Woodworkers who hone chisels and other narrow blades by hand find it hard to keep one angle for the whole stroke, and a slim blade twists in most holders. They need a honing guide: a jig that holds the blade at a set angle and rolls to and fro on a flat bench stone. It must hold the blade central and square, and add a slight secondary bevel without letting go of it. Only the edge and the roller may touch the stone.

The guide works in water, oil and abrasive slurry, and is rinsed and wiped after use. It must also take the maker's existing projection gauge, which slides on a dovetail.

This is a premium hand tool: accuracy and feel come before cost, but cost still counts. The maker is a small metalworking shop. It can pay for a few dedicated tools, but not for special machines, and it assembles by hand.

| Item | Target or limit |
|---|---|
| Yearly volume | 8,000 |
| Blade width | 3 to 38 mm |
| Blade thickness | up to 10 mm from 25° up; 6 mm below that |
| Honing angle | 15 to 40°; down to 10° with long blades |
| Edge ahead of the guide's front, 15 to 40° | 20 to 60 mm |
| Secondary bevel, at a 25° setting | 1 to 2° more |
| Edge square to the travel | within 0.5° |
| Hand load | 50 N down, anywhere on guide or blade |
| Finger effort | 0.5 N m twist, 15 N pull |
| Stone width | 50 to 75 mm |
| Overall width | 125 mm at most |
| Mass | 600 g at most |
| Gauge dovetail | 6.4 mm high at its face, 1.8 mm deep, 60° flanks; centre 6.8 mm above the blade's back |

# The design

**What the brief asks of the geometry**

The blade lies with its flat back up and its bevel on the stone. If its back is H above the roller's centre, the edge stands (R + H cos θ) / sin θ ahead of that centre, where R is the roller's radius. This ties angle, projection and height together. The other hard cases are a 3 mm blade, which twists easily, a 10 mm thick one, which levers on the clamp, and slurry in every joint.

**Holding a narrow blade**

1. *Grip the sides.* A bar pressing from above touches a 3 mm blade on a 3 mm strip and lets it swivel. Side jaws bear along the blade: each finger is 16 mm long and 9.6 mm high.

2. *Move both jaws.* With one fixed jaw, the centre of a 3 mm blade would sit 17.5 mm away from that of a 38 mm one, and the hand would press off centre. One lead screw with opposite threads moves the jaws equally. They open to just over 41 mm.

3. *Lean the faces in by 3°.* The gap is narrowest at the finger tips, so the jaws reach slightly under the blade. Its back rests on two seats, under the front beam and the rear wall, which span about 20 mm. Friction does most of the holding, so the user presses the blade home while closing the jaws.

4. *Use a fine thread, 1/4-28 UNF.* It locks itself. At 0.5 N m and a friction of 0.15, the force is 0.5 / (2 × 0.0029 × 0.225) ≈ 385 N. The price is slow travel: 1.8 mm of gap a turn, or 19 turns from 38 to 3 mm.

5. *Let the screw take the tilt.* A 3.175 mm guide rod, 13.3 mm above the screw, stops the jaws from turning. The jaws have 3.3 mm holes for it, so a slight tilt doesn't bend it. A 10 mm blade loads the jaw 14 mm below the screw: 385 N × 14 mm = 5.4 N m. On the 5.2 mm relief (13.8 mm³) that is about 390 MPa, and the pull itself adds 18 MPa. This ignores the extra thread friction that lowers the force. The screw is therefore 42CrMo4, bought hardened and tempered, with a yield of at least 750 MPa. The thread roots beside the jaws see almost the same bending, with a sharper notch; their fatigue life under repeated clamping has to be worked out before release.

**Covering 15 to 40° without extreme projections**

6. *Give the head three positions.* In one fixed position, with the back 22.3 mm above the shaft, the edge would stand about 84 mm out at 15° and only 9.5 mm out at 40°. The head therefore steps 11 mm along a pad that slopes 30° to the blade. Each step moves the blade 9.5 mm along and 5.5 mm up or down. The forward position needs 54 mm at 15°; the rear one gives 25.5 mm at 40°.

7. *Locate it on vee ribs.* A plain slide would rely on friction to stay square. Two ribs, 46 mm long, sit in two of the head's four grooves. Only the flanks bear, because the tongue clears the pad by 0.25 mm. An M6 lock knob clamps the tongue through a nylon washer; 2.8 turns let the head lift over the ribs.

**A secondary bevel without unclamping**

8. *Move the roller, not the blade.* Going from 25° to 26.3° by resetting the blade means sliding it by about 3.6 mm and clamping again. Instead, the roller runs on an eccentric with a 0.9 mm throw. Half a turn lowers the roller by 1.8 mm. With 69 mm between edge and roller on the stone, that adds 1.8 × cos 25° / 69 = 0.0236 rad, or just over 1.3°.

9. *Lock it with notches.* Four notches in the index knob drop over a rib on the left lug. The spring has a rate of about 1.5 N/mm. It holds the knob with 6 N and asks for 10 N when the notches come free at 2.8 mm.

**Rolling in slurry**

10. *Use a plain bearing.* Small ball bearings would need seals against grit. A brass roller, 17.3 × 53 mm, runs on the stainless eccentric with 0.035 mm of nominal play over 45 mm of bore. It can be rinsed and oiled.

11. *Keep the frame off the stone.* In the lowest index setting the base's heel clears by 1 mm at 10°. The jaw tips limit the forward position to about 22°; in the middle one they clear by 1 mm at 40°.

**Making 8,000 a year**

- Base, head and jaws: die-cast zinc alloy, powder coated. The volume pays for dies, and these shapes would take long to mill. They need draft and cored-out thick sections. Bores are reamed and masked; the gauge's dovetail is milled.
- Lead screw: turned, both threads cut, flat milled, then blackened and oiled. A round relief parts the two threads.
- Roller, knobs and end cap: free-cutting brass, turned from bar. The three knobs are knurled.
- Shaft and guide rod: ground 303 stainless rod, so their running surfaces need no work.
- Eccentric: 303 stainless, turned, then bored off centre.
- Spring: coiled from stainless wire, with closed ends.
- Bought: four M3 and one M4 set screws, the nylon washer, and a two-turn retaining ring for a 3/8 inch shaft.

**Putting it together**

1. Slide the roller on the eccentric and wind the ring into its groove.
2. Fix the index knob on the shaft.
3. Hold roller and spring between the lugs and push the shaft through from the left. Tighten the eccentric's set screw with a 0.6 mm feeler at the right lug.
4. Run both jaws equally far onto the lead screw, each from its own end. With opposite threads they can't be added later.
5. Pass the screw's 5 mm shank aslant through the 9 mm bore in the right cheek, and swing screw and jaws up between beam and rear wall.
6. Fit the guide rod and its two set screws.
7. Support the shank's end and press the end cap into the screw. Fix the clamp knob against a 0.2 mm feeler, which sets the end play.
8. Set the head on the ribs, add washer and lock knob, oil the roller, and check with a test blade.

**Check against the brief**

The model below doesn't have the longer front seat yet. That change, the lead screw's fatigue life and the buyer's answer on the hand load hold up its release.

| Target | Verdict |
|---|---|
| 8,000 a year | Dies and bar work suit it; not costed |
| Width 3 to 38 mm | Met: jaws close fully and open to just over 41 mm |
| Thickness | Met: 12.7 mm of room over the roller in the middle position, 7.2 mm in the forward one |
| 15 to 40°, and 10° | Met, with the right head position; the heel clears by 1 mm at 10° |
| Projection 20 to 60 mm | Met: 54 mm at 15°, 25.5 mm at 40°, in the lowest index setting |
| Secondary bevel | Met: 1.3° with the head in the middle position, 1.1° in the rear one |
| Square within 0.5° | To be tested |
| 50 N hand load | Expected to hold thin and most medium blades, to be tested; missed by estimate at 10 mm thick, at 6 mm thick below about 15°, and beyond the roller's ends or behind it, where the load tips the guide |
| Finger effort | Pull met: 10 N to free, 12 N at the stop. Twist: see the hand load |
| Stone 50 to 75 mm | Met: 53 mm roller |
| Width 125 mm | Met: 109.5 mm, or 113.5 mm with the index knob pulled |
| Mass 600 g | Estimated at 500 g; to be weighed |
| Gauge dovetail | Met: milled 6.4 mm high and 1.8 mm deep, with 60° flanks; centre 2.8 + 4 = 6.8 mm above the blade's back |
| Water, oil and slurry | Brass and stainless parts suit them. Not shown for the lead screw and the three blackened set screws, which rust once their oil is washed off: try them in slurry and rinsing, and plate them or change their steel if they rust |

**Three open points, and a trade-off that I accept**

- With 50 N all on the head, a 10 mm blade needs about 1 N m against tipping, and the jaws give an estimated 0.9. A 6 mm blade at 10° has its edge 103 mm ahead of the front seat and needs about 1.5, for an estimated 1.2. The user has to press thick chisels, and long blades at low angles, near the edge. The front beam must reach further forward, seat and dovetail together, to give the jaws' friction a longer lever and leave the gauge its room. How far has to be worked out and tried with both blades oiled: 5.5 mm at most, as it comes off the 25.5 mm of projection at 40°.
- Behind the roller or beside a 50 mm stone, 50 N tips any guide that stands only on edge and roller. Question to the buyer: may the target cover just the area between these two?
- In the forward position the empty guide stands poorly: it should tip on a slope of about 3.5°, and perhaps even on a level bench once the front beam reaches further forward. Its balance must be worked out together with that beam; if it tips, the base's sole has to start further forward too, within the heel's 1 mm of clearance.
- The rounded ribs don't draw the head in from every point. Over about 1.5 mm of each step the user has to nudge it.

design.py (build123d, millimetres) builds the pieces and their assembly, and ends with product, the parts list, where each made piece names the folder of its shop programs. Its other words: bodies: what moves as one, the first standing still; joins: how the copies of a body hold; joints: a tree, each at 0 in the pose drawn; after: joints that move first; holds_by: the pair that keeps a setting, or hand, or load; flexible: thin and springy; stops: copies that meet at the end of a range; couples: gears, screws, belts and cables; followers: pushed along until they touch; springs: their two ends; order: each copy with the way it comes from, and how far; show: about six seconds of the product at work; comes_out: pulls right out; yearly: how many are made in a year; spec: the ratings, loads, sizes and flows of such a product; turn: leaves its place by turning; tolerances: datums, sizes and fits that matter, by piece.

FILE: design.py
"""Side-clamping honing guide for narrow blades.

Castings are drawn in the blade's frame: x across, y back along the blade, z up from it.
Turned pieces stand along their own z."""
from math import acos, atan2, cos, degrees, hypot, pi, radians, sin, tan

from build123d import *


# Layout: back and up from the shaft, with the pad level
SLOPE = 30  # of the pad against the blade
SOLE_BACK, SOLE_DOWN, SOLE_W = 5, 13, 12.2  # the flat that it stands on clears the stone at a 10 degree bevel
SCREW_BACK, SCREW_UP = -2, 31.5
PAD_BACK, PAD_UP = 35.5, 34.3
STEP, OVERRUN = 11, 0.4  # from one angle range to the next, and the slot's room beyond the last
JAW_AT = 7.3  # half the opening
DRAFT, STEEP, EDGE = 1.5, 3, 0.7  # draft of deep and of low walls; edge radius
PLAY, END_PLAY = 0.04, 0.2

# Base
LOOP = [(-7, 37.2, 34, -9, 10), (30, 45.3, 37, -12, 17)]  # y, half width, half foot, bottom, shoulder radius
WINDOW = [(0, 35.5, 10, 9), (30, 40.5, 8.5, 13.5)]  # y, half width, floor, shoulder radius
WAIST, WINDOW_R = 18, 2
LEG_FRONT, LEG_BACK, SILL = 10, 24.5, 9.5  # depth of the legs
PAD_ENDS, PAD_T = (-12.4, 14), 3.6
RIB_L, RIB_W, RIB_FLANK, CREST_R = 46, 11.5, 28, 1.5  # vee ribs with no flat for the head to perch on
BOSS_D, BOSS_H = 10, 3.1
LUG_IN, LUG_OUT, LUG_R = 31.3, 34.2, 5.8
TROUGH_R, TROUGH_BLEND = 10.6, 3
SCALLOP_AT, SCALLOP_R = (6, -2.5), 11
POCKET_Z, POCKET = 2.7, [(13, 62, 7.4), (26, 82, 8.6)]  # y, length, width
TOOTH_W, TOOTH_H = 3.5, 3.1  # the rib that the index knob's notches sit on

# Head
CHEEK_IN, CHEEK_OUT, CHEEK_TOP, CHEEK_R = 33, 39.3, 37.8, 6.7
BEAM_HALF, BEAM_IN, BEAM_OUT, BEAM_TOP = 36, 5.8, 10.2, 7.5
SEAT = -4  # the faces that the blade's back lies on
RAIL_L, RAIL_W, RAIL_END, RAIL_H, RAIL_Z = 64.5, 6.4, 4.2, 1.8, 2.8
DOVETAIL = 60
GROOVE_L, GROOVE_R = 51.5, 1.5
FACET_Z, FACET = 0.4, (0.22, -1, 0.26)  # at the beam's upper corners: where it starts, and how it faces
TONGUE_HALF, TONGUE_TIP, TONGUE_END = 24.5, 12.5, 23
TONGUE_T, TONGUE_ROOT = 5, -25
TONGUE_GAP = 0.25  # over the pad, so that only the ribs' flanks bear
LABEL_AT, LABEL_W, LABEL_L = 9, 4.5, 28
ROD_Z, ROD_HOLE, ROD_L = 13.3, 3.2, 76
CROWN, CROWN_ENDS = 4.6, (4, -3.4)  # a cheek's top over the rod
NIPPLE = (3.3, 2, 2)  # the boss on it, half sunk; a cone, so that it draws
ROD_D = 25.4 / 8  # ground 1/8 inch rod
JOURNAL = 9  # wide enough to take the lead screw aslant

# Jaws and lead screw
JAW_W, JAW_HALF, JAW_R, JAW_PARTING = 12.2, 5.3, 2.7, 2.5
FINGER_HALF, FINGER_TIP, LEDGE, LEAN = 8, -14, SEAT - 0.4, 3
HOLLOW_AT, HOLLOW_R, BEVEL = (16.5, -19), 13, 2.2
JAW_SHOULDER, BEAD_R, BEAD_L, BEAD_Z = 4, 1.1, 3.1, 11.9
EYE_Z, EYE = 7.6, (3.4, 4, 1.2)  # a window cores the body out
HOLD_Z, HOLD = -9.5, (6, 4, 1.5)  # a recess cores the finger out, below where a thin blade bears
THREAD, PITCH = 6.35, 25.4 / 28  # 1/4-28 UNF
JAW_BORE = 3.3  # wider than the rod, so that a jaw which tilts on its thread doesn't bend it
THREAD_END, RELIEF_D, RELIEF_R = CHEEK_IN, 5.2, 1.5  # a round relief parts the two threads
NOSE_D, NOSE_L, NOSE_END = 5.1, 2, CHEEK_IN - 0.4  # a plain left end keeps the threading tool off the lathe's centre
SHANK, SHANK_END = 5, 49.5
SHANK_D = SHANK - PLAY / 2
SHANK_FLAT, ADJUST, SHANK_ROOM = 6, 0.6, 1  # the clamp knob shifts along its flat to set the end play
PILOT, PILOT_L, PILOT_MOUTH, TIGHT = 3.5, 8, 3.9, 0.025  # the end cap is pressed into the screw, up to its shoulder

# Roller
BORE, SHAFT_ENDS = 4.8, (-52, 39)
SHAFT_D = 25.4 * 3 / 16  # ground 3/16 inch rod
FLAT, FLAT_W, FLAT_TURNED = 1, 4.5, 30  # for set screws; on the shaft, so far round from the pointer
ROLLER_D, ROLLER_L, ROLLER_BORE = 17.3, 53, 25.4 * 3 / 8
ECCENTRIC_D = ROLLER_BORE - 0.035  # the roller's running fit
RECESS_D, RECESS_DEEP, RECESS_SHALLOW = 13, 6.5, 1.5
THROW, COLLAR_END, COLLAR_SCREW = 0.9, 30.7, 28.3  # throw and set screw
FLANGE_D, FLANGE_T = 12, 1.5
CLIP_D, CLIP_T, CLIP_GROOVE, CLIP_GROOVE_W = 11.5, 0.64, 8.92, 0.75  # two-turn spiral ring for a 3/8 inch shaft
SPRING_D, WIRE = 6.6, 0.65
SPRING_COILS, SPRING_FREE = 5, 13.5

# Knobs: height of the rim's lower and upper edge, and of the dome
KNOB_D, SMALL_D = 15.7, 12.4
CLAMP_KNOB, CLAMP_SCREW, CLAMP_TURNED = (1.5, 12, 14.2), 5.8, 62
LOCK_KNOB = (2, 7.8, 11.2)
INDEX_KNOB, INDEX_NECK, INDEX_SCREW = (12.4, 19.6, 21.4), 9.4, 14.5
CAP = (0.3, 1.9, 3.8)
KNURL_PITCH, KNURL_ROW, KNURL_DEEP, KNURL_LAND = 1, 0.85, 0.2, 0.2
NOTCH_W, NOTCH_DEEP = 4, 2.8
POINTER_AT, POINTER_L, POINTER_W, POINTER_DEEP = 2.5, 4, 1, 1.2
STUD, STUD_L = 6, 10.4  # M6
SET, SET_L, KNOB_SET, KNOB_SET_L = 3, 4, 4, 5  # M3 and M4 set screws, fitted with thread locker
WASHER_D, WASHER_BORE, WASHER_T = 12, 6.4, 1.6

# Places that follow
S, C = sin(radians(SLOPE)), cos(radians(SLOPE))
RIB_H = RIB_W / 2 * tan(radians(RIB_FLANK))  # to where the flanks would meet
LIFT, WEB = round(RIB_H - TONGUE_GAP, 1), BOSS_H + 0.2 - TONGUE_GAP
LEVEL = Rot(SLOPE, 0, 0)
PAD = LEVEL * Pos(0, PAD_BACK, PAD_UP)  # on the base
TONGUE = LEVEL * Pos(0, PAD_BACK - SCREW_BACK, PAD_UP + TONGUE_GAP - SCREW_UP)  # over it, on the head
ROD_TOP = Pos(0, 0, ROD_Z) * LEVEL
INDEX_HOLE = Pos(0, 0, INDEX_SCREW) * Rot(0, 0, -FLAT_TURNED) * Rot(0, 90, 0)
COLLAR_HOLE = Pos(-THROW, 0, COLLAR_SCREW) * Rot(0, 0, FLAT_TURNED) * Rot(0, 90, 0)
SPIGOT_X = THREAD_END + ADJUST
ROD_SCREW = (CHEEK_IN + CHEEK_TOP) / 2 + 0.3
KNOB_X = CHEEK_OUT + END_PLAY / 2
SKIRT_X = -LUG_OUT - TOOTH_H + NOTCH_DEEP
FLANGE_X = -ROLLER_L / 2 + RECESS_DEEP - END_PLAY / 2 - FLANGE_T
CLIP_X = ROLLER_L / 2 - RECESS_SHALLOW + END_PLAY / 2
SPRING_X = -LUG_IN + SPRING_D / 2 * tan(radians(DRAFT))
UP = (Align.CENTER, Align.CENTER, Align.MIN)
DOWN = (Align.CENTER, Align.CENTER, Align.MAX)


def side(place, back, up=0):
    """(y, z) of the point so far back and up from a place."""
    point = (place * Pos(0, back, up)).position
    return point.Y, point.Z


def height(place, y, up=0):
    """z at y of the sloping plane that lies so far above a place."""
    y0, z0 = side(place, 0, up)
    return z0 + (y - y0) * S / C


def slant(depth):
    """What the draft comes to over a depth."""
    return abs(depth) * tan(radians(DRAFT))


def wrap(start, end, r, centre=0):
    """The arc that tangents from two points wrap anticlockwise round a circle at (0, centre)."""
    a, b = (degrees(atan2(z - centre, y) + s * acos(r / hypot(y, z - centre))) for s, (y, z) in ((1, start), (-1, end)))
    return (0, centre), r, a, (b - a) % 360


def sharp(builder):
    """The edges at which faces meet at more than 25 degrees."""
    normals = {edge: [] for edge in builder.edges()}
    for face in builder.faces():
        for edge in face.edges():
            normals[edge].append(face.normal_at(edge @ 0.5))
    return [edge for edge, n in normals.items() if n[0].get_angle(n[-1]) > 25]


HEEL = side(LEVEL, SOLE_BACK, -SOLE_DOWN)
BACK_EDGE = [side(LEVEL, SOLE_BACK + SOLE_W, -SOLE_DOWN), (LEG_BACK, 28), side(PAD, PAD_ENDS[1], 1)]
FRONT_EDGE = [(LEG_FRONT, SILL), (LEG_FRONT, WAIST + 2), side(PAD, PAD_ENDS[0], 0.5)]
LUG_FACE = Plane(Pos(-LUG_OUT, 0, 0) * Rot(0, 0, DRAFT) * Rot(0, -90, 0) * Rot(0, 0, -90))
WALL_BACK = BEAM_OUT + slant(height(TONGUE, BEAM_OUT))
ARMPIT = (WALL_BACK, height(TONGUE, WALL_BACK))


def window(grow=0):
    """The opening that the blade passes through; it widens toward the back."""
    with BuildPart() as room:
        for y, half, floor, shoulder in WINDOW:
            with BuildSketch(Plane.XZ.offset(-y)) as outline:
                with Locations((0, floor - grow)):
                    Rectangle(2 * (half + grow), height(PAD, y, -PAD_T) - floor + 2 * grow, align=(Align.CENTER, Align.MIN))
                fillet(outline.vertices().group_by(Axis.Y)[-1], shoulder + grow)
                fillet(outline.vertices().group_by(Axis.Y)[0], WINDOW_R + grow)
        loft(ruled=True)
    return room.part


def pocket(grow=0):
    """Cores the cross bar out from behind."""
    with BuildPart() as room:
        for y, length, width in POCKET:
            with BuildSketch(Plane.XZ.offset(grow - y)):
                with Locations((0, POCKET_Z)):
                    SlotOverall(length + 2 * grow, width + 2 * grow)
        loft()
        fillet(room.faces().sort_by(Axis.Y)[0].edges(), 1)
    return room.part


def make_base(as_cast=False):
    with BuildPart() as trough:
        Cylinder(TROUGH_R, 3 * LUG_IN, rotation=(0, 90, 0))
        with BuildSketch():
            Trapezoid(2 * (LUG_IN + slant(15)), 30, 90 - DRAFT)
        extrude(amount=15, both=True, mode=Mode.INTERSECT)
        fillet(trough.edges().filter_by(GeomType.ELLIPSE), TROUGH_BLEND)
    with BuildPart() as scallop:  # room for the fingers, outside a lug
        with Locations(LUG_FACE.location * Pos(-SCALLOP_AT[0], SCALLOP_AT[1])):
            Cone(SCALLOP_R, SCALLOP_R + 2, 20, align=UP)
        fillet(scallop.faces().sort_by(Axis.X)[-1].edges(), 3)
    with BuildPart() as boss:  # with a tail, so that it draws
        with BuildSketch():
            with Locations((0, STEP / 2)):
                SlotCenterToCenter(STEP, BOSS_D, rotation=90)
        extrude(amount=BOSS_H, taper=STEEP)
        split(bisect_by=Plane(Pos(0, (STEP + RIB_W) / 2, 0) * Rot(-RIB_FLANK, 0, 0)), keep=Keep.BOTTOM)
    with BuildPart() as rib:
        with BuildSketch(Plane.YZ) as vee:
            Polygon((-RIB_W / 2, 0), (RIB_W / 2, 0), (0, RIB_H), align=None)
            fillet(vee.vertices().sort_by(Axis.Y)[-1], CREST_R)
        extrude(amount=(RIB_L - RIB_W) / 2)
        revolve(split(rib.faces().sort_by(Axis.X)[-1], Plane.XZ, mode=Mode.PRIVATE), Axis(((RIB_L - RIB_W) / 2, 0, 0), (0, 0, 1)), 180)
        mirror(about=Plane.YZ)
    with BuildPart() as base:
        # the loop, and its outline from the side
        for y, half, foot, bottom, shoulder in LOOP:
            with BuildSketch(Plane.XZ.offset(-y)):
                with BuildLine():
                    FilletPolyline((half, WAIST), (half, height(PAD, y)), (-half, height(PAD, y)), (-half, WAIST), radius=shoulder)
                    for s in (1, -1):
                        TangentArc((s * half, WAIST), (s * foot, bottom), tangent=(0, -1))
                    Line((-foot, bottom), (foot, bottom))
                make_face()
        loft(ruled=True)
        with BuildSketch(Plane.YZ):
            with BuildLine():
                nose = CenterArc(*wrap(FRONT_EDGE[0], HEEL, LUG_R))
                Polyline(nose @ 0, *FRONT_EDGE[:2])
                TangentArc(*FRONT_EDGE[1:], tangent=(0, 1))
                Line(FRONT_EDGE[2], BACK_EDGE[2])
                ThreePointArc(*BACK_EDGE)
                Polyline(BACK_EDGE[0], HEEL, nose @ 1)
            make_face()
        extrude(amount=50, both=True, mode=Mode.INTERSECT)
        add([window(), trough.part], mode=Mode.SUBTRACT)
        # lugs
        with BuildSketch():
            for s in (1, -1):
                Polygon(*[(s * x, y) for x, y in ((LUG_OUT - slant(8), -8), (50, -8), (50, LEG_FRONT), (LUG_OUT + slant(LEG_FRONT), LEG_FRONT))], align=None)
        extrude(amount=SILL + 1, both=True, mode=Mode.SUBTRACT)
        fillet(sharp(base), EDGE)
        add([scallop.part, scallop.part.mirror(Plane.YZ)], mode=Mode.SUBTRACT)
        with BuildSketch():
            with Locations((-LUG_OUT, 0)):
                SlotOverall(2 * TOOTH_H, TOOTH_W)
            split(bisect_by=Plane.YZ.offset(-LUG_OUT + 1), keep=Keep.BOTTOM)
        extrude(amount=INDEX_NECK / 2, both=True)
        add(pocket(), mode=Mode.SUBTRACT)
        # the pad's ribs and boss
        with Locations(PAD):
            with GridLocations(0, STEP, 1, 2):
                add(rib.part)
        add(boss.part.moved(PAD))
        if not as_cast:
            Cylinder(BORE / 2, 80, rotation=(0, 90, 0), mode=Mode.SUBTRACT)
            with Locations(PAD):
                Cylinder(STUD / 2, 16, mode=Mode.SUBTRACT)
    return base.part


def grooves(half):
    """Four vee grooves under the tongue, with rounded teeth between them; the pad's two ribs lie in any two neighbours."""
    with BuildPart() as room:
        with BuildSketch(Plane.YZ) as outline:
            zigzag = [(k * STEP / 2, RIB_H - TONGUE_GAP - (0 if k % 2 else STEP / 2 * tan(radians(RIB_FLANK)))) for k in range(-3, 4)]
            end = 1.5 * STEP + RIB_W / 2
            Polygon((-end, -TONGUE_GAP), *zigzag, (end, -TONGUE_GAP), align=None)
            fillet(outline.vertices().group_by(Axis.Y)[1], CREST_R)
            fillet(outline.vertices().group_by(Axis.Y)[-1], 0.4)
        extrude(amount=half, both=True)
    return room.part.moved(TONGUE)


def slot(*ends):
    """A drafted slot along the tongue, between two outlines (up, middle, length, width)."""
    with BuildPart() as room:
        for up, middle, length, width in ends:
            with BuildSketch(Plane(TONGUE * Pos(0, middle, up))):
                SlotOverall(length, width, rotation=90)
        loft()
    return room.part


def channel():
    """Room for the boss under the tongue; it runs out at the back."""
    return slot((0, STEP - 1, 5 * STEP + 1, BOSS_D + 0.8), (WEB, STEP, 5 * STEP - 0.5, BOSS_D + 0.5))


def make_head(as_cast=False):
    shoulder = (BEAM_OUT, height(TONGUE, BEAM_OUT, TONGUE_T))
    back = [(BEAM_OUT - slant(SEAT), SEAT), ARMPIT, shoulder]
    with BuildPart() as cheek:
        with BuildSketch(Plane.YZ):
            with BuildLine():
                corners = [*back, *[side(ROD_TOP, end, CROWN) for end in CROWN_ENDS]]
                belly = CenterArc(*wrap(corners[-1], corners[0], CHEEK_R))
                Polyline(belly @ 1, *corners, belly @ 0)
            make_face()
        extrude(amount=CHEEK_OUT + 1)
        with BuildSketch(Plane.XZ) as flanks:
            Polygon((CHEEK_IN, 0), (CHEEK_IN + slant(8), -8), (CHEEK_OUT, -8), (CHEEK_OUT, CHEEK_R), (CHEEK_TOP, 20), (CHEEK_IN + slant(20), 20), align=None)
        extrude(amount=15, both=True, mode=Mode.INTERSECT)
        fillet(sharp(cheek), EDGE)
        with Locations(ROD_TOP * Pos(ROD_SCREW, 0, CROWN)):
            Cone(*NIPPLE)
        extrude(flanks.sketch, amount=15, both=True, mode=Mode.INTERSECT)
    with BuildPart() as beam:
        with BuildSketch(Plane.YZ):
            Polygon((-BEAM_OUT, SEAT), (-BEAM_IN - slant(SEAT), SEAT), (-BEAM_IN, 0), (-BEAM_IN - slant(BEAM_TOP), BEAM_TOP), (-BEAM_OUT, BEAM_TOP), align=None)
        extrude(amount=BEAM_HALF + 1, both=True)
        with BuildSketch(Plane.XZ):
            ends = [(BEAM_HALF - slant(z), z) for z in (SEAT, 0, BEAM_TOP)]
            Polygon(*ends, *[(-x, z) for x, z in ends[::-1]], align=None)
        extrude(amount=15, mode=Mode.INTERSECT)
        fillet(beam.edges().filter_by(lambda e: e.center().Z > BEAM_TOP - 0.1 and abs(e.center().X) > BEAM_HALF - 1), 1.5)
        fillet(beam.faces().sort_by(Axis.Y)[0].edges(), EDGE)
        for s in (1, -1):
            split(bisect_by=Plane((s * BEAM_HALF, -BEAM_OUT, FACET_Z), z_dir=(s * FACET[0], *FACET[1:])), keep=Keep.BOTTOM)
    with BuildPart() as rail:
        with BuildSketch(Plane.XZ.offset(BEAM_OUT + RAIL_H)) as face:
            with BuildLine():
                edge = Line((0, RAIL_W / 2), (RAIL_L / 2 - 8, RAIL_W / 2))
                taper = TangentArc(edge @ 1, (RAIL_L / 2, RAIL_END / 2), tangent=(1, 0))
                Line(taper @ 1, (RAIL_L / 2, 0))
                mirror(about=Plane.XZ)
                mirror(about=Plane.YZ)
            make_face()
            fillet([v for v in face.vertices() if abs(v.X) > RAIL_L / 2 - 1 and abs(v.Y) > 1], 1.2)
        extrude(amount=-RAIL_H - 1.5)
        draft(rail.faces() - rail.faces().filter_by(Plane.XZ), Plane.XZ.offset(BEAM_OUT + RAIL_H), STEEP)
        fillet(rail.faces().sort_by(Axis.Y)[0].edges(), 0.3)
    with BuildPart() as tongue:
        with BuildSketch() as plan:
            edge = [(TONGUE_HALF, TONGUE_ROOT), (TONGUE_HALF, 0), (TONGUE_TIP, TONGUE_END)]
            Polygon(*edge, *[(-x, y) for x, y in edge[::-1]], align=None)
            fillet(plan.vertices().group_by(Axis.Y)[1], 15)
            fillet(plan.vertices().group_by(Axis.Y)[-1], 3)
        extrude(amount=TONGUE_T)
        draft(tongue.faces() - tongue.faces().filter_by(Plane.XY), Plane.XY, STEEP)
        fillet(tongue.edges().group_by(Axis.Z)[-1], EDGE)
    with BuildPart() as head:
        add([cheek.part, cheek.part.mirror(Plane.YZ), beam.part, rail.part.moved(Pos(0, 0, RAIL_Z))])
        with BuildSketch(Plane.XY.offset(RAIL_Z)):
            with Locations((0, -BEAM_OUT - RAIL_H - 0.2)):
                SlotOverall(GROOVE_L, 2 * GROOVE_R)
            split(bisect_by=Plane.XZ.offset(BEAM_OUT + RAIL_H + 0.2))
        revolve(axis=Axis((0, -BEAM_OUT - RAIL_H - 0.2, RAIL_Z), (1, 0, 0)), mode=Mode.SUBTRACT)
        # rear wall and tongue
        with BuildSketch(Plane.YZ):
            front = BEAM_IN + slant(height(TONGUE, BEAM_IN, TONGUE_T))
            Polygon(*back, (front, height(TONGUE, front, TONGUE_T)), (BEAM_IN, 0), (BEAM_IN + slant(SEAT), SEAT), align=None)
        extrude(amount=CHEEK_IN + 2, both=True)
        add(tongue.part.moved(TONGUE))
        split(bisect_by=Plane.XZ.offset(-side(TONGUE, TONGUE_END, 1.2)[0]))  # a land for the gate
        fillet([e for e in head.edges().filter_by(Axis.X) if (e.center() - Vector(0, *ARMPIT)).length < 0.1], 1)
        # four grooves for the pad's two ribs give three ranges
        add(grooves(TONGUE_HALF + 1), mode=Mode.SUBTRACT)
        # a channel for the boss and a slot for the stud
        length = 2 * (STEP + OVERRUN) + STUD
        add([channel(), slot((WEB, 0, length, STUD + 0.4), (TONGUE_T, 0.7, length + 1.6, STUD + 0.6))], mode=Mode.SUBTRACT)
        with BuildSketch(Plane(TONGUE * Pos(LABEL_AT, 0, TONGUE_T))):  # recess for the range label
            RectangleRounded(LABEL_W, LABEL_L, 1)
        extrude(amount=-0.3, taper=35, mode=Mode.SUBTRACT)
        if not as_cast:
            with BuildSketch(Plane.YZ):
                for s in (1, -1):
                    under = [(0, 3), (0, -RAIL_H / tan(radians(DOVETAIL))), (RAIL_H, 0), (RAIL_H, 3)]
                    Polygon(*[(-BEAM_OUT - out, RAIL_Z + s * (RAIL_W / 2 + off)) for out, off in under], align=None)
            extrude(amount=BEAM_HALF + 1, both=True, mode=Mode.SUBTRACT)
            for z, d in ((0, JOURNAL), (ROD_Z, ROD_HOLE)):
                with Locations((0, 0, z)):
                    Cylinder(d / 2, 3 * CHEEK_OUT, rotation=(0, 90, 0), mode=Mode.SUBTRACT)
            with Locations(*[ROD_TOP * Pos(s * ROD_SCREW, 0, 0) for s in (1, -1)]):
                Cylinder(SET / 2, 2 * CROWN, align=UP, mode=Mode.SUBTRACT)
    return head.part

def make_right_jaw(as_cast=False):
    parting = Plane.YZ.offset(JAW_PARTING)
    with BuildPart() as jaw:
        with BuildSketch(parting) as outline:
            with BuildLine():
                top = CenterArc(*wrap((JAW_HALF, JAW_SHOULDER), (-JAW_HALF, JAW_SHOULDER), JAW_R, ROD_Z))
                edge = [(JAW_HALF, JAW_SHOULDER), (JAW_HALF, LEDGE), (FINGER_HALF, LEDGE), (FINGER_HALF, FINGER_TIP)]
                Polyline(top @ 0, *edge, *[(-y, z) for y, z in edge[::-1]], top @ 1)
            make_face()
            with Locations((0, EYE_Z)):
                RectangleRounded(*EYE, mode=Mode.SUBTRACT)
        extrude(amount=JAW_W - JAW_PARTING)
        draft(jaw.faces() - jaw.faces().filter_by(Plane.YZ), parting, DRAFT)
        fillet([e for e in jaw.faces().sort_by(Axis.X)[-1].outer_wire().edges() if e.center().Z > LEDGE - 0.5], 0.4)
        mirror(about=parting)
        # the gripping face leans in; outside, the finger is hollowed and bevelled
        with BuildSketch(Plane.XZ):
            Polygon((0, FINGER_TIP), ((5 - FINGER_TIP) * tan(radians(LEAN)), 5), (0, 6), (0, 20), (-JAW_W, 20), (-JAW_W, FINGER_TIP), align=None)
        extrude(amount=FINGER_HALF + 1, both=True, mode=Mode.SUBTRACT)
        fillet([e for e in jaw.edges().filter_by(Axis.Y) if e.center().X < 1 and abs(e.center().Y) > JAW_HALF], 1.7)
        with BuildSketch(Plane((HOLLOW_AT[0], 0, HOLLOW_AT[1]))):
            rim = [(HOLLOW_R, FINGER_HALF - BEVEL), (HOLLOW_R + BEVEL + 0.2, FINGER_HALF + 0.2), (0, FINGER_HALF + 0.2)]
            Polygon(*rim, *[(r, -y) for r, y in rim[::-1]], align=None)
        revolve(axis=Axis((HOLLOW_AT[0], 0, HOLLOW_AT[1]), (0, 1, 0)), mode=Mode.SUBTRACT)
        with BuildPart(mode=Mode.SUBTRACT) as relief:
            with BuildSketch(Plane.YZ):
                with Locations((0, HOLD_Z)):
                    RectangleRounded(*HOLD)
            extrude(amount=JAW_PARTING - 0.1)
            draft(relief.faces() - relief.faces().filter_by(Plane.YZ), Plane.YZ, STEEP)
            fillet(relief.edges().group_by(Axis.X)[-1], 0.8)
        with BuildPart():
            with Locations((0, -JAW_R, BEAD_Z)):
                bead = Cylinder(BEAD_R, BEAD_L, rotation=(0, 90, 0), align=UP)
            fillet(bead.edges().sort_by(Axis.X)[-1], 0.5)
        if not as_cast:
            for z, d in ((0, THREAD), (ROD_Z, JAW_BORE)):
                with Locations((0, 0, z)):
                    Cylinder(d / 2, 3 * JAW_W, rotation=(0, 90, 0), mode=Mode.SUBTRACT)
    return jaw.part


def make_left_jaw(as_cast=False):
    return make_right_jaw(as_cast).mirror(Plane.YZ)


def flat(d, at, width):
    """What is milled off a shaft on its +x side, for a set screw."""
    with BuildPart() as cut:
        with Locations((d - FLAT, 0, at)):
            Box(d, d, width)
    return cut.part


def make_lead_screw():
    r, nose, shank = THREAD / 2, NOSE_D / 2, SHANK_D / 2
    left = [(nose, -NOSE_END), (nose, NOSE_L - NOSE_END), (r, NOSE_L + r - nose - NOSE_END)]
    right = [(r, THREAD_END - r + shank), (shank, THREAD_END), (shank, SHANK_END - 0.3), (shank - 0.3, SHANK_END)]
    with BuildPart() as screw:
        with BuildSketch(Plane.XZ):
            Polygon((0, -NOSE_END), *left, *right, (0, SHANK_END), align=None)
            with Locations((RELIEF_D / 2 + RELIEF_R, 0)):
                Circle(RELIEF_R, mode=Mode.SUBTRACT)
        revolve(axis=Axis.Z)
        add(flat(SHANK_D, KNOB_X + CLAMP_SCREW, SHANK_FLAT), mode=Mode.SUBTRACT)
        with Locations(Pos(0, 0, -NOSE_END) * Rot(180, 0, 0)):
            CounterSinkHole(PILOT / 2, PILOT_MOUTH / 2, PILOT_L + 0.8, counter_sink_angle=60)
    return screw.part


def make_guide_rod():
    with BuildPart() as rod:
        Cylinder(ROD_D / 2, ROD_L)
        chamfer(rod.edges().filter_by(GeomType.CIRCLE), 0.3)
    return rod.part


def domed(foot, d, rim, apex):
    """A turned knob: its outline (r, z) from the axis up to the rim, and a dome."""
    with BuildPart() as knob:
        with BuildSketch(Plane.XZ):
            with BuildLine():
                Polyline((0, apex), (0, foot[0][1]), *foot, (d / 2, rim))
                TangentArc((0, apex), (d / 2, rim), tangent=(1, 0))
            make_face()
        revolve(axis=Axis.Z)
    return knob.part


def knurl(knob, d, low, rim):
    """A diamond knurl round a knob, between two heights: crests and roots alternate, round it and along it."""
    count, band = round(pi * d / KNURL_PITCH), rim - low - 2 * KNURL_LAND
    rows = round(band / KNURL_ROW)

    def facet(*corners):
        return Face(Wire.make_polygon([Vector(d / 2 - KNURL_DEEP * ((i + j) % 2), 0, band * j / rows).rotate(Axis.Z, 180 * i / count) for i, j in corners]))

    crests = [(i, j) for j in range(rows + 1) for i in range(j % 2, 2 * count, 2)]
    flanks = [facet((i, j), (i + a, j), (i, j + b)) for i, j in crests for a in (1, -1) for b in (1, -1) if 0 <= j + b <= rows]
    ends = [facet(*[(i, j) for i in range(2 * count)]) for j in (0, rows)]
    with BuildPart() as knurled:
        add(knob)
        with Locations((0, 0, low + KNURL_LAND)):
            Cylinder(d, band, align=UP, mode=Mode.SUBTRACT)
            add(Solid(Shell(flanks + ends)))
    return knurled.part


def make_clamp_knob(plain=False):
    low, rim, apex = CLAMP_KNOB
    r, end = (JOURNAL - PLAY) / 2, SPIGOT_X - KNOB_X
    blank = domed([(r - 0.3, end), (r, end + 0.3), (r, 0), (KNOB_D / 2 - low, 0), (KNOB_D / 2, low)], KNOB_D, rim, apex)
    with BuildPart() as knob:
        add(blank if plain else knurl(blank, KNOB_D, low, rim))
        with Locations((0, 0, end)):
            Cylinder(SHANK / 2, SHANK_END + SHANK_ROOM - SPIGOT_X, align=UP, mode=Mode.SUBTRACT)
        with Locations((0, 0, CLAMP_SCREW)):
            Cylinder(KNOB_SET / 2, KNOB_D, rotation=(0, 90, 0), align=UP, mode=Mode.SUBTRACT)
    return knob.part


def make_end_cap():
    low, rim, apex = CAP
    r, neck, journal, seat, end = (PILOT + TIGHT) / 2, NOSE_D / 2, (JOURNAL - PLAY) / 2, NOSE_END - KNOB_X, SPIGOT_X - KNOB_X
    pilot = [(r - 0.15, seat - PILOT_L), (r, seat - PILOT_L + 0.5), (r, seat)]
    spigot = [(neck, seat), (neck, end), (journal - 0.3, end), (journal, end + 0.3), (journal, 0)]
    return domed([*pilot, *spigot, (SMALL_D / 2 - low, 0), (SMALL_D / 2, low)], SMALL_D, rim, apex)


def make_lock_knob(plain=False):
    low, rim, apex = LOCK_KNOB
    r, neck = STUD / 2, WASHER_D / 2
    stud = [(r - 0.7, -STUD_L), (r, 0.7 - STUD_L), (r, 0)]
    blank = domed([*stud, (neck, 0), (neck, low - 0.5), (KNOB_D / 2 - 0.5, low - 0.5), (KNOB_D / 2, low)], KNOB_D, rim, apex)
    return blank if plain else knurl(blank, KNOB_D, low, rim)


def make_index_knob(plain=False):
    low, rim, apex = INDEX_KNOB
    with BuildPart() as blank:
        with BuildSketch(Plane.XZ):
            with BuildLine():
                neck = Polyline((0, apex), (0, 0), (INDEX_NECK / 2, 0), (INDEX_NECK / 2, low - 3.4))
                TangentArc(neck @ 1, (SMALL_D / 2, low), tangent=(0, 1))
                Line((SMALL_D / 2, low), (SMALL_D / 2, rim))
                TangentArc((0, apex), (SMALL_D / 2, rim), tangent=(1, 0))
            make_face()
        revolve(axis=Axis.Z)
    with BuildPart() as knob:
        add(blank.part if plain else knurl(blank.part, SMALL_D, low, rim))
        Cylinder(BORE / 2, SKIRT_X - SHAFT_ENDS[0] + 0.6, align=UP, mode=Mode.SUBTRACT)
        with BuildSketch(Plane.XZ, Plane.YZ):
            SlotOverall(2 * NOTCH_DEEP, NOTCH_W, rotation=90)
        extrude(amount=INDEX_NECK, both=True, mode=Mode.SUBTRACT)
        with Locations(INDEX_HOLE):
            Cylinder(SET / 2, INDEX_NECK, align=UP, mode=Mode.SUBTRACT)
        with BuildSketch(Plane.XY.offset(apex - POINTER_DEEP)):
            with Locations((POINTER_AT, 0)):
                SlotOverall(POINTER_L, POINTER_W)
        extrude(amount=2, mode=Mode.SUBTRACT)
    return knob.part


def make_shaft():
    with BuildPart() as shaft:
        with BuildSketch(Plane.XZ):
            with BuildLine():
                r, (tail, tip) = SHAFT_D / 2, SHAFT_ENDS
                Polyline((0, tip), (0, tail), (r - 0.3, tail), (r, tail + 0.3), (r, tip - r))
                TangentArc((0, tip), (r, tip - r), tangent=(1, 0))
            make_face()
        revolve(axis=Axis.Z)
        add([flat(SHAFT_D, at, FLAT_W) for at in (SKIRT_X - INDEX_SCREW, COLLAR_SCREW)], mode=Mode.SUBTRACT)
    return shaft.part


def make_eccentric():
    r, groove, seat = ECCENTRIC_D / 2, CLIP_X + CLIP_GROOVE_W, FLANGE_X + FLANGE_T
    with BuildPart() as sleeve:
        with BuildSketch(Plane.XZ):
            Polygon((0, FLANGE_X), (FLANGE_D / 2, FLANGE_X), (FLANGE_D / 2, seat), (r, seat), (r, CLIP_X), (CLIP_GROOVE / 2, CLIP_X),
                    (CLIP_GROOVE / 2, groove), (r, groove), (r, COLLAR_END - 0.3), (r - 0.3, COLLAR_END), (0, COLLAR_END), align=None)
        revolve(axis=Axis.Z)
        with Locations((-THROW, 0, 0)):
            Cylinder(BORE / 2, 2 * ROLLER_L, mode=Mode.SUBTRACT)
        with Locations(COLLAR_HOLE):
            Cylinder(SET / 2, ROLLER_BORE, align=UP, mode=Mode.SUBTRACT)
    return sleeve.part


def make_roller():
    with BuildPart() as roller:
        Cylinder(ROLLER_D / 2, ROLLER_L)
        chamfer(roller.edges().filter_by(GeomType.CIRCLE), 0.4)
        with Locations(Pos(0, 0, -ROLLER_L / 2) * Rot(180, 0, 0)):
            CounterBoreHole(ROLLER_BORE / 2, RECESS_D / 2, RECESS_DEEP)
        with Locations((0, 0, ROLLER_L / 2)):
            Hole(RECESS_D / 2, RECESS_SHALLOW)
    return roller.part


def ring(outside, bore, length):
    with BuildPart() as tube:
        Cylinder(outside / 2, length, align=UP)
        Hole(bore / 2)
    return tube.part


def make_spring():
    # the tube that the fitted coil fills
    return ring(SPRING_D, SPRING_D - 2 * WIRE, FLANGE_X - SPRING_X)


def make_washer():
    return ring(WASHER_D, WASHER_BORE, WASHER_T)


def make_clip():
    """Two flat turns, and the crimp that leads from one to the other."""
    turn = CLIP_T / 2 - 0.02
    with BuildPart() as clip:
        for z, thick, start, arc in ((0, turn, 15, 345), (0, CLIP_T, -3, 6), (CLIP_T - turn, turn, 0, 345)):
            with BuildSketch(Plane.XZ.rotated((0, 0, start))):
                with Locations((CLIP_GROOVE / 2, z)):
                    Rectangle((CLIP_D - CLIP_GROOVE) / 2, thick, align=Align.MIN)
            revolve(axis=Axis.Z, revolution_arc=arc)
    return clip.part


def make_set_screw(d, length):
    """ISO 4026."""
    with BuildPart() as screw:
        Cylinder(d / 2, length, align=DOWN)
        chamfer(screw.edges().sort_by(Axis.Z)[0], 0.12 * d)
        with BuildSketch():
            RegularPolygon(d / 4, 6, major_radius=False)
        extrude(amount=-0.39 * length, mode=Mode.SUBTRACT)
    return screw.part


RIGHT, LEFT = Rot(0, 90, 0), Rot(0, 90, 0) * Rot(180, 0, 0)
BASE = Pos(0, 0, SOLE_DOWN) * Rot(-SLOPE, 0, 0)
HEAD = Pos(0, SCREW_BACK, SOLE_DOWN + SCREW_UP) * Rot(-SLOPE, 0, 0)
SHAFT = BASE * RIGHT * Rot(0, 0, FLAT_TURNED)
ROLLER = BASE * RIGHT * Pos(THROW, 0, 0)
INDEX = BASE * Pos(SKIRT_X, 0, 0) * LEFT
SCREW = HEAD * Rot(180 + CLAMP_TURNED, 0, 0) * RIGHT
WASHER = HEAD * TONGUE * Pos(0, 0, TONGUE_T)
ON_SHAFT = RIGHT * Pos(0, 0, SHAFT_D / 2 - FLAT + SET_L)

if __name__ == "__main__":
    set_screw = make_set_screw(SET, SET_L)
    assembly = Compound(children=[
        BASE * make_base(),  # Base-1
        HEAD * make_head(),  # Head-1
        HEAD * Pos(JAW_AT, 0, 0) * make_right_jaw(),  # Right jaw-1
        HEAD * Pos(-JAW_AT, 0, 0) * make_left_jaw(),  # Left jaw-1
        SCREW * make_lead_screw(),  # Lead screw-1
        SCREW * Pos(0, 0, KNOB_X) * make_clamp_knob(),  # Clamp knob-1
        SCREW * Pos(SHANK_D / 2 - FLAT + KNOB_SET_L, 0, KNOB_X + CLAMP_SCREW) * RIGHT * make_set_screw(KNOB_SET, KNOB_SET_L),  # Knob set screw-1
        HEAD * Pos(-KNOB_X, 0, 0) * LEFT * make_end_cap(),  # End cap-1
        HEAD * Pos(0, 0, ROD_Z) * RIGHT * make_guide_rod(),  # Guide rod-1
        *[HEAD * ROD_TOP * Pos(s * ROD_SCREW, 0, ROD_D / 2 + SET_L) * set_screw for s in (-1, 1)],  # Rod set screw
        WASHER * make_washer(),  # Washer-1
        WASHER * Pos(0, 0, WASHER_T) * make_lock_knob(),  # Lock knob-1
        SHAFT * make_shaft(),  # Shaft-1
        INDEX * make_index_knob(),  # Index knob-1
        *[SHAFT * Pos(0, 0, at) * ON_SHAFT * set_screw for at in (SKIRT_X - INDEX_SCREW, COLLAR_SCREW)],  # Shaft set screw
        SHAFT * Pos(0, 0, SPRING_X) * make_spring(),  # Spring-1
        ROLLER * make_eccentric(),  # Eccentric-1
        ROLLER * make_roller(),  # Roller-1
        ROLLER * Pos(0, 0, CLIP_X) * make_clip(),  # Clip-1
    ])


def at(place, x=0, y=0, z=0):
    return list((place * Pos(x, y, z)).position)


def way(place, x, y, z):
    return [b - a for a, b in zip(at(place), at(place, x, y, z))]


def made(folder, material, finish, *threads):
    return {"folder": folder, "material": material, "finish": finish, "threads": list(threads)}


def thread(male, d, pitch, start, end):
    return {"male": male, "d": d, "pitch": pitch, "from": start, "to": end}


OPEN, REACH, PULL, SWING = CHEEK_IN + slant(JOURNAL / 2) - JAW_W - JAW_AT, STEP + OVERRUN, 4, 20
TURN = 360 / PITCH  # degrees of the clamp knob for 1 mm of a jaw
TILTED = HEAD * Rot(0, -SWING, 0)

product = {
    "name": "Narrow-blade honing guide",
    "yearly": 8000,
    "pieces": {
        "Base": made("base", "zinc", "#26282c paint", thread(False, STUD, 1, at(PAD, z=BOSS_H), at(PAD, z=-PAD_T))),
        "Head": made("head", "zinc", "#26282c paint"),
        "Right jaw": made("right_jaw", "zinc", "#26282c paint", thread(False, THREAD, PITCH, [0, 0, 0], [JAW_W, 0, 0])),
        "Left jaw": made("left_jaw", "zinc", "#26282c paint", thread(False, THREAD, PITCH, [0, 0, 0], [-JAW_W, 0, 0])),
        "Lead screw": made("lead_screw", "alloy steel 42CrMo4", "blackened steel",
                           *[thread(True, THREAD, PITCH, [0, 0, s * RELIEF_R], [0, 0, s * end]) for s, end in ((1, THREAD_END), (-1, NOSE_END - NOSE_L))]),  # left-hand toward the knob, right-hand toward the cap
        "Clamp knob": made("clamp_knob", "brass C360", "brass"),
        "End cap": made("end_cap", "brass C360", "brass"),
        "Guide rod": made("guide_rod", "stainless steel 303", "stainless steel"),
        "Lock knob": made("lock_knob", "brass C360", "brass", thread(True, STUD, 1, [0, 0, -2], [0, 0, -STUD_L])),
        "Shaft": made("shaft", "stainless steel 303", "stainless steel"),
        "Index knob": made("index_knob", "brass C360", "brass"),
        "Eccentric": made("eccentric", "stainless steel 303", "stainless steel"),
        "Roller": made("roller", "brass C360", "brass"),
        "Spring": made("spring", "stainless steel 304", "stainless steel"),
        "Knob set screw": {"bought": "ISO4026 M4x5", "finish": "blackened steel"},
        "Rod set screw": {"bought": "ISO4026 M3x4", "finish": "blackened steel"},
        "Shaft set screw": {"bought": "ISO4026 M3x4", "finish": "stainless steel"},
        "Washer": {"bought": "NYLON M6", "finish": "grey plastic"},
        "Clip": {"bought": "external spiral retaining ring, medium-heavy duty, two turns, for a 3/8 inch shaft", "material": "stainless spring steel 301", "finish": "stainless steel", "flexible": True},
    },
    "bodies": {
        "base": ["Base-1"],
        "lock knob": ["Lock knob-1"],
        "washer": ["Washer-1"],
        "head": ["Head-1", "Guide rod-1", "Rod set screw-1", "Rod set screw-2"],
        "lead screw": ["Lead screw-1", "Clamp knob-1", "Knob set screw-1", "End cap-1"],
        "right jaw": ["Right jaw-1"],
        "left jaw": ["Left jaw-1"],
        "shaft": ["Shaft-1", "Index knob-1", "Eccentric-1", "Shaft set screw-1", "Shaft set screw-2", "Clip-1"],
        "roller": ["Roller-1"],
    },
    "joins": [
        ["End cap-1", "Lead screw-1", "press"],
        ["Clip-1", "Eccentric-1", "snap"],  # wound into its groove
    ],
    "joints": [
        {"name": "lock", "type": "screw", "on": "base", "moves": "lock knob", "at": at(WASHER), "axis": [0, 0, 1], "pitch": 1, "range": [0, 360 * (STUD_L - WASHER_T - TONGUE_T - TONGUE_GAP + BOSS_H + 1)], "comes_out": True},
        # with the knob slack the head is free to rise and tilt over the ribs
        {"name": "lift", "type": "slide", "on": "base", "moves": "washer", "at": at(WASHER), "axis": [0, 0, 1], "range": [0, LIFT],
         "after": {"lock": 360 * LIFT}, "holds_by": "hand"},
        {"name": "range", "type": "slide", "on": "washer", "moves": "head", "at": at(WASHER), "axis": [0, 1, 0], "range": [-REACH, REACH],
         "after": {"lock": 360 * LIFT}, "holds_by": ["Head-1", "Base-1"]},
        {"name": "clamp", "type": "hinge", "on": "head", "moves": "lead screw", "at": at(HEAD), "axis": [1, 0, 0], "range": [-JAW_AT * TURN, OPEN * TURN]},
        {"name": "right jaw", "type": "slide", "on": "head", "moves": "right jaw", "at": at(HEAD, JAW_AT, 0, ROD_Z), "axis": [1, 0, 0], "range": [-JAW_AT, OPEN]},
        {"name": "left jaw", "type": "slide", "on": "head", "moves": "left jaw", "at": at(HEAD, -JAW_AT, 0, ROD_Z), "axis": [1, 0, 0], "range": [-OPEN, JAW_AT]},
        # pulled out, the shaft turns round without end; the range is one turn
        {"name": "index", "type": "turn-slide", "on": "base", "moves": "shaft", "at": at(BASE), "axis": [-1, 0, 0], "range": {"slide": [0, PULL], "turn": [-180, 180]},
         "after": {"index.slide": NOTCH_DEEP + 0.3}, "holds_by": ["Index knob-1", "Base-1"]},
        {"name": "roll", "type": "hinge", "on": "shaft", "moves": "roller", "at": at(ROLLER), "axis": [1, 0, 0]},
    ],
    "couples": [
        {"follows": "right jaw", "drive": "clamp", "ratio": 1 / TURN, "between": ["Right jaw-1", "Lead screw-1"], "left": True},
        {"follows": "left jaw", "drive": "clamp", "ratio": -1 / TURN, "between": ["Left jaw-1", "Lead screw-1"]},
    ],
    "stops": [
        {"joint": "clamp", "at": -JAW_AT * TURN, "between": ["Right jaw-1", "Left jaw-1"]},
        {"joint": "right jaw", "at": OPEN, "between": ["Right jaw-1", "Head-1"]},
        {"joint": "lift", "at": 0, "between": ["Head-1", "Base-1"]},
        {"joint": "lift", "at": LIFT, "between": ["Washer-1", "Lock knob-1"]},
        *[{"joint": "range", "at": s * REACH, "between": ["Head-1", "Lock knob-1"]} for s in (-1, 1)],
        {"joint": "index.slide", "at": 0, "between": ["Index knob-1", "Base-1"]},
        {"joint": "index.slide", "at": PULL, "between": ["Roller-1", "Base-1"]},
    ],
    "followers": [{"joint": "lift", "between": ["Head-1", "Base-1"], "toward": -1}],
    "springs": [{"copy": "Spring-1", "from": ["base", at(BASE, SPRING_X)], "to": ["shaft", at(BASE, FLANGE_X)]}],
    "order": [
        {"put": ["Base-1"]},
        {"group": "roller", "steps": [
            {"put": ["Eccentric-1"]},
            {"put": ["Roller-1"], "from": [1, 0, 0], "travel": 60},
            {"put": ["Clip-1"], "from": [1, 0, 0], "travel": 10},
            # the fitter holds the spring squeezed against the flange until it is between the lugs
            {"put": ["Spring-1"], "from": [-1, 0, 0], "travel": 10}]},
        {"put": ["@roller"], "from": way(BASE, 0, -1, 0), "travel": 25},
        {"group": "shaft", "steps": [
            {"put": ["Shaft-1"]},
            {"put": ["Index knob-1"], "from": [-1, 0, 0], "travel": 20},
            {"put": ["Shaft set screw-1"], "from": way(SHAFT, 1, 0, 0), "travel": 8}]},
        {"put": ["@shaft"], "from": [-1, 0, 0], "travel": 85},
        {"put": ["Shaft set screw-2"], "from": way(SHAFT, 1, 0, 0), "travel": 12},  # with a feeler gauge between eccentric and lug
        {"group": "head", "steps": [
            {"put": ["Head-1"]},
            {"group": "jaws", "steps": [
                {"put": ["Lead screw-1"]},  # the jaws are screwed on, to the same distance from its middle
                {"put": ["Right jaw-1"], "from": [1, 0, 0], "travel": 45},
                {"put": ["Left jaw-1"], "from": [-1, 0, 0], "travel": 30}]},
            # the shank goes aslant through the right cheek, and screw and jaws swing up between the beams
            {"put": ["@jaws"], "turn": {"at": at(HEAD, CHEEK_IN + 2), "axis": way(HEAD, 0, 1, 0), "angle": -SWING}, "path": [way(TILTED, -20, 0, 0), way(HEAD, 0, 0, -15)]},
            {"put": ["Guide rod-1"], "from": [-1, 0, 0], "travel": 80},
            {"put": ["Rod set screw-1", "Rod set screw-2"], "from": [0, 0, 1], "travel": 8},
            {"put": ["End cap-1"], "from": [-1, 0, 0], "travel": 18},  # pressed in while the shank's end stands on an anvil
            {"put": ["Clamp knob-1"], "from": [1, 0, 0], "travel": 20},  # against a feeler gauge, which gives the end play
            {"put": ["Knob set screw-1"], "from": way(SCREW, 1, 0, 0), "travel": 10}]},
        {"put": ["@head"], "from": [0, 0, 1], "travel": 30},
        {"put": ["Washer-1"], "from": [0, 0, 1], "travel": 10},
        {"put": ["Lock knob-1"], "from": [0, 0, 1], "travel": 15},
    ],
    "show": [
        {"move": {"clamp": 11.7 * TURN}, "seconds": 1},
        {"move": {"clamp": -5.8 * TURN}, "seconds": 1.2},
        {"move": {"roll": 540}, "seconds": 0.8},
        {"move": {"index.slide": NOTCH_DEEP + 0.3}, "seconds": 0.3},
        {"move": {"index.turn": 180}, "seconds": 0.6},
        {"move": {"index.slide": 0}, "seconds": 0.3},
        {"move": {"roll": 0}, "seconds": 0.8},
        {"move": {"lock": 360 * LIFT}, "seconds": 0.5},
        {"move": {"range": -STEP}, "seconds": 0.5},
        {"move": {"range": 0}, "seconds": 0.5},
        {"move": {"lock": 0}, "seconds": 0.5},
    ],

    "tolerances": {
        "End cap": {"features": [{"at": [(PILOT + TIGHT) / 2, 0, NOSE_END - KNOB_X - PILOT_L / 2], "size": "js7", "ra": 0.8}]},  # the pilot, oiled for pressing
        "Eccentric": {"features": [{"at": [ECCENTRIC_D / 2, 0, 0], "size": "js7"}]},  # the roller's journal
    },
    "spec": {
        "size": [109, None, None],
        "work": [{"drive": "clamp", "by": "finger", "out": "right jaw", "travel": 17.5, "newtons": 170}],
        "loads": [{"on": "Head-1", "newtons": 50, "way": way(HEAD, 0, 0, -1)}, {"joint": "clamp", "newton_metres": 0.5}],
    },
}
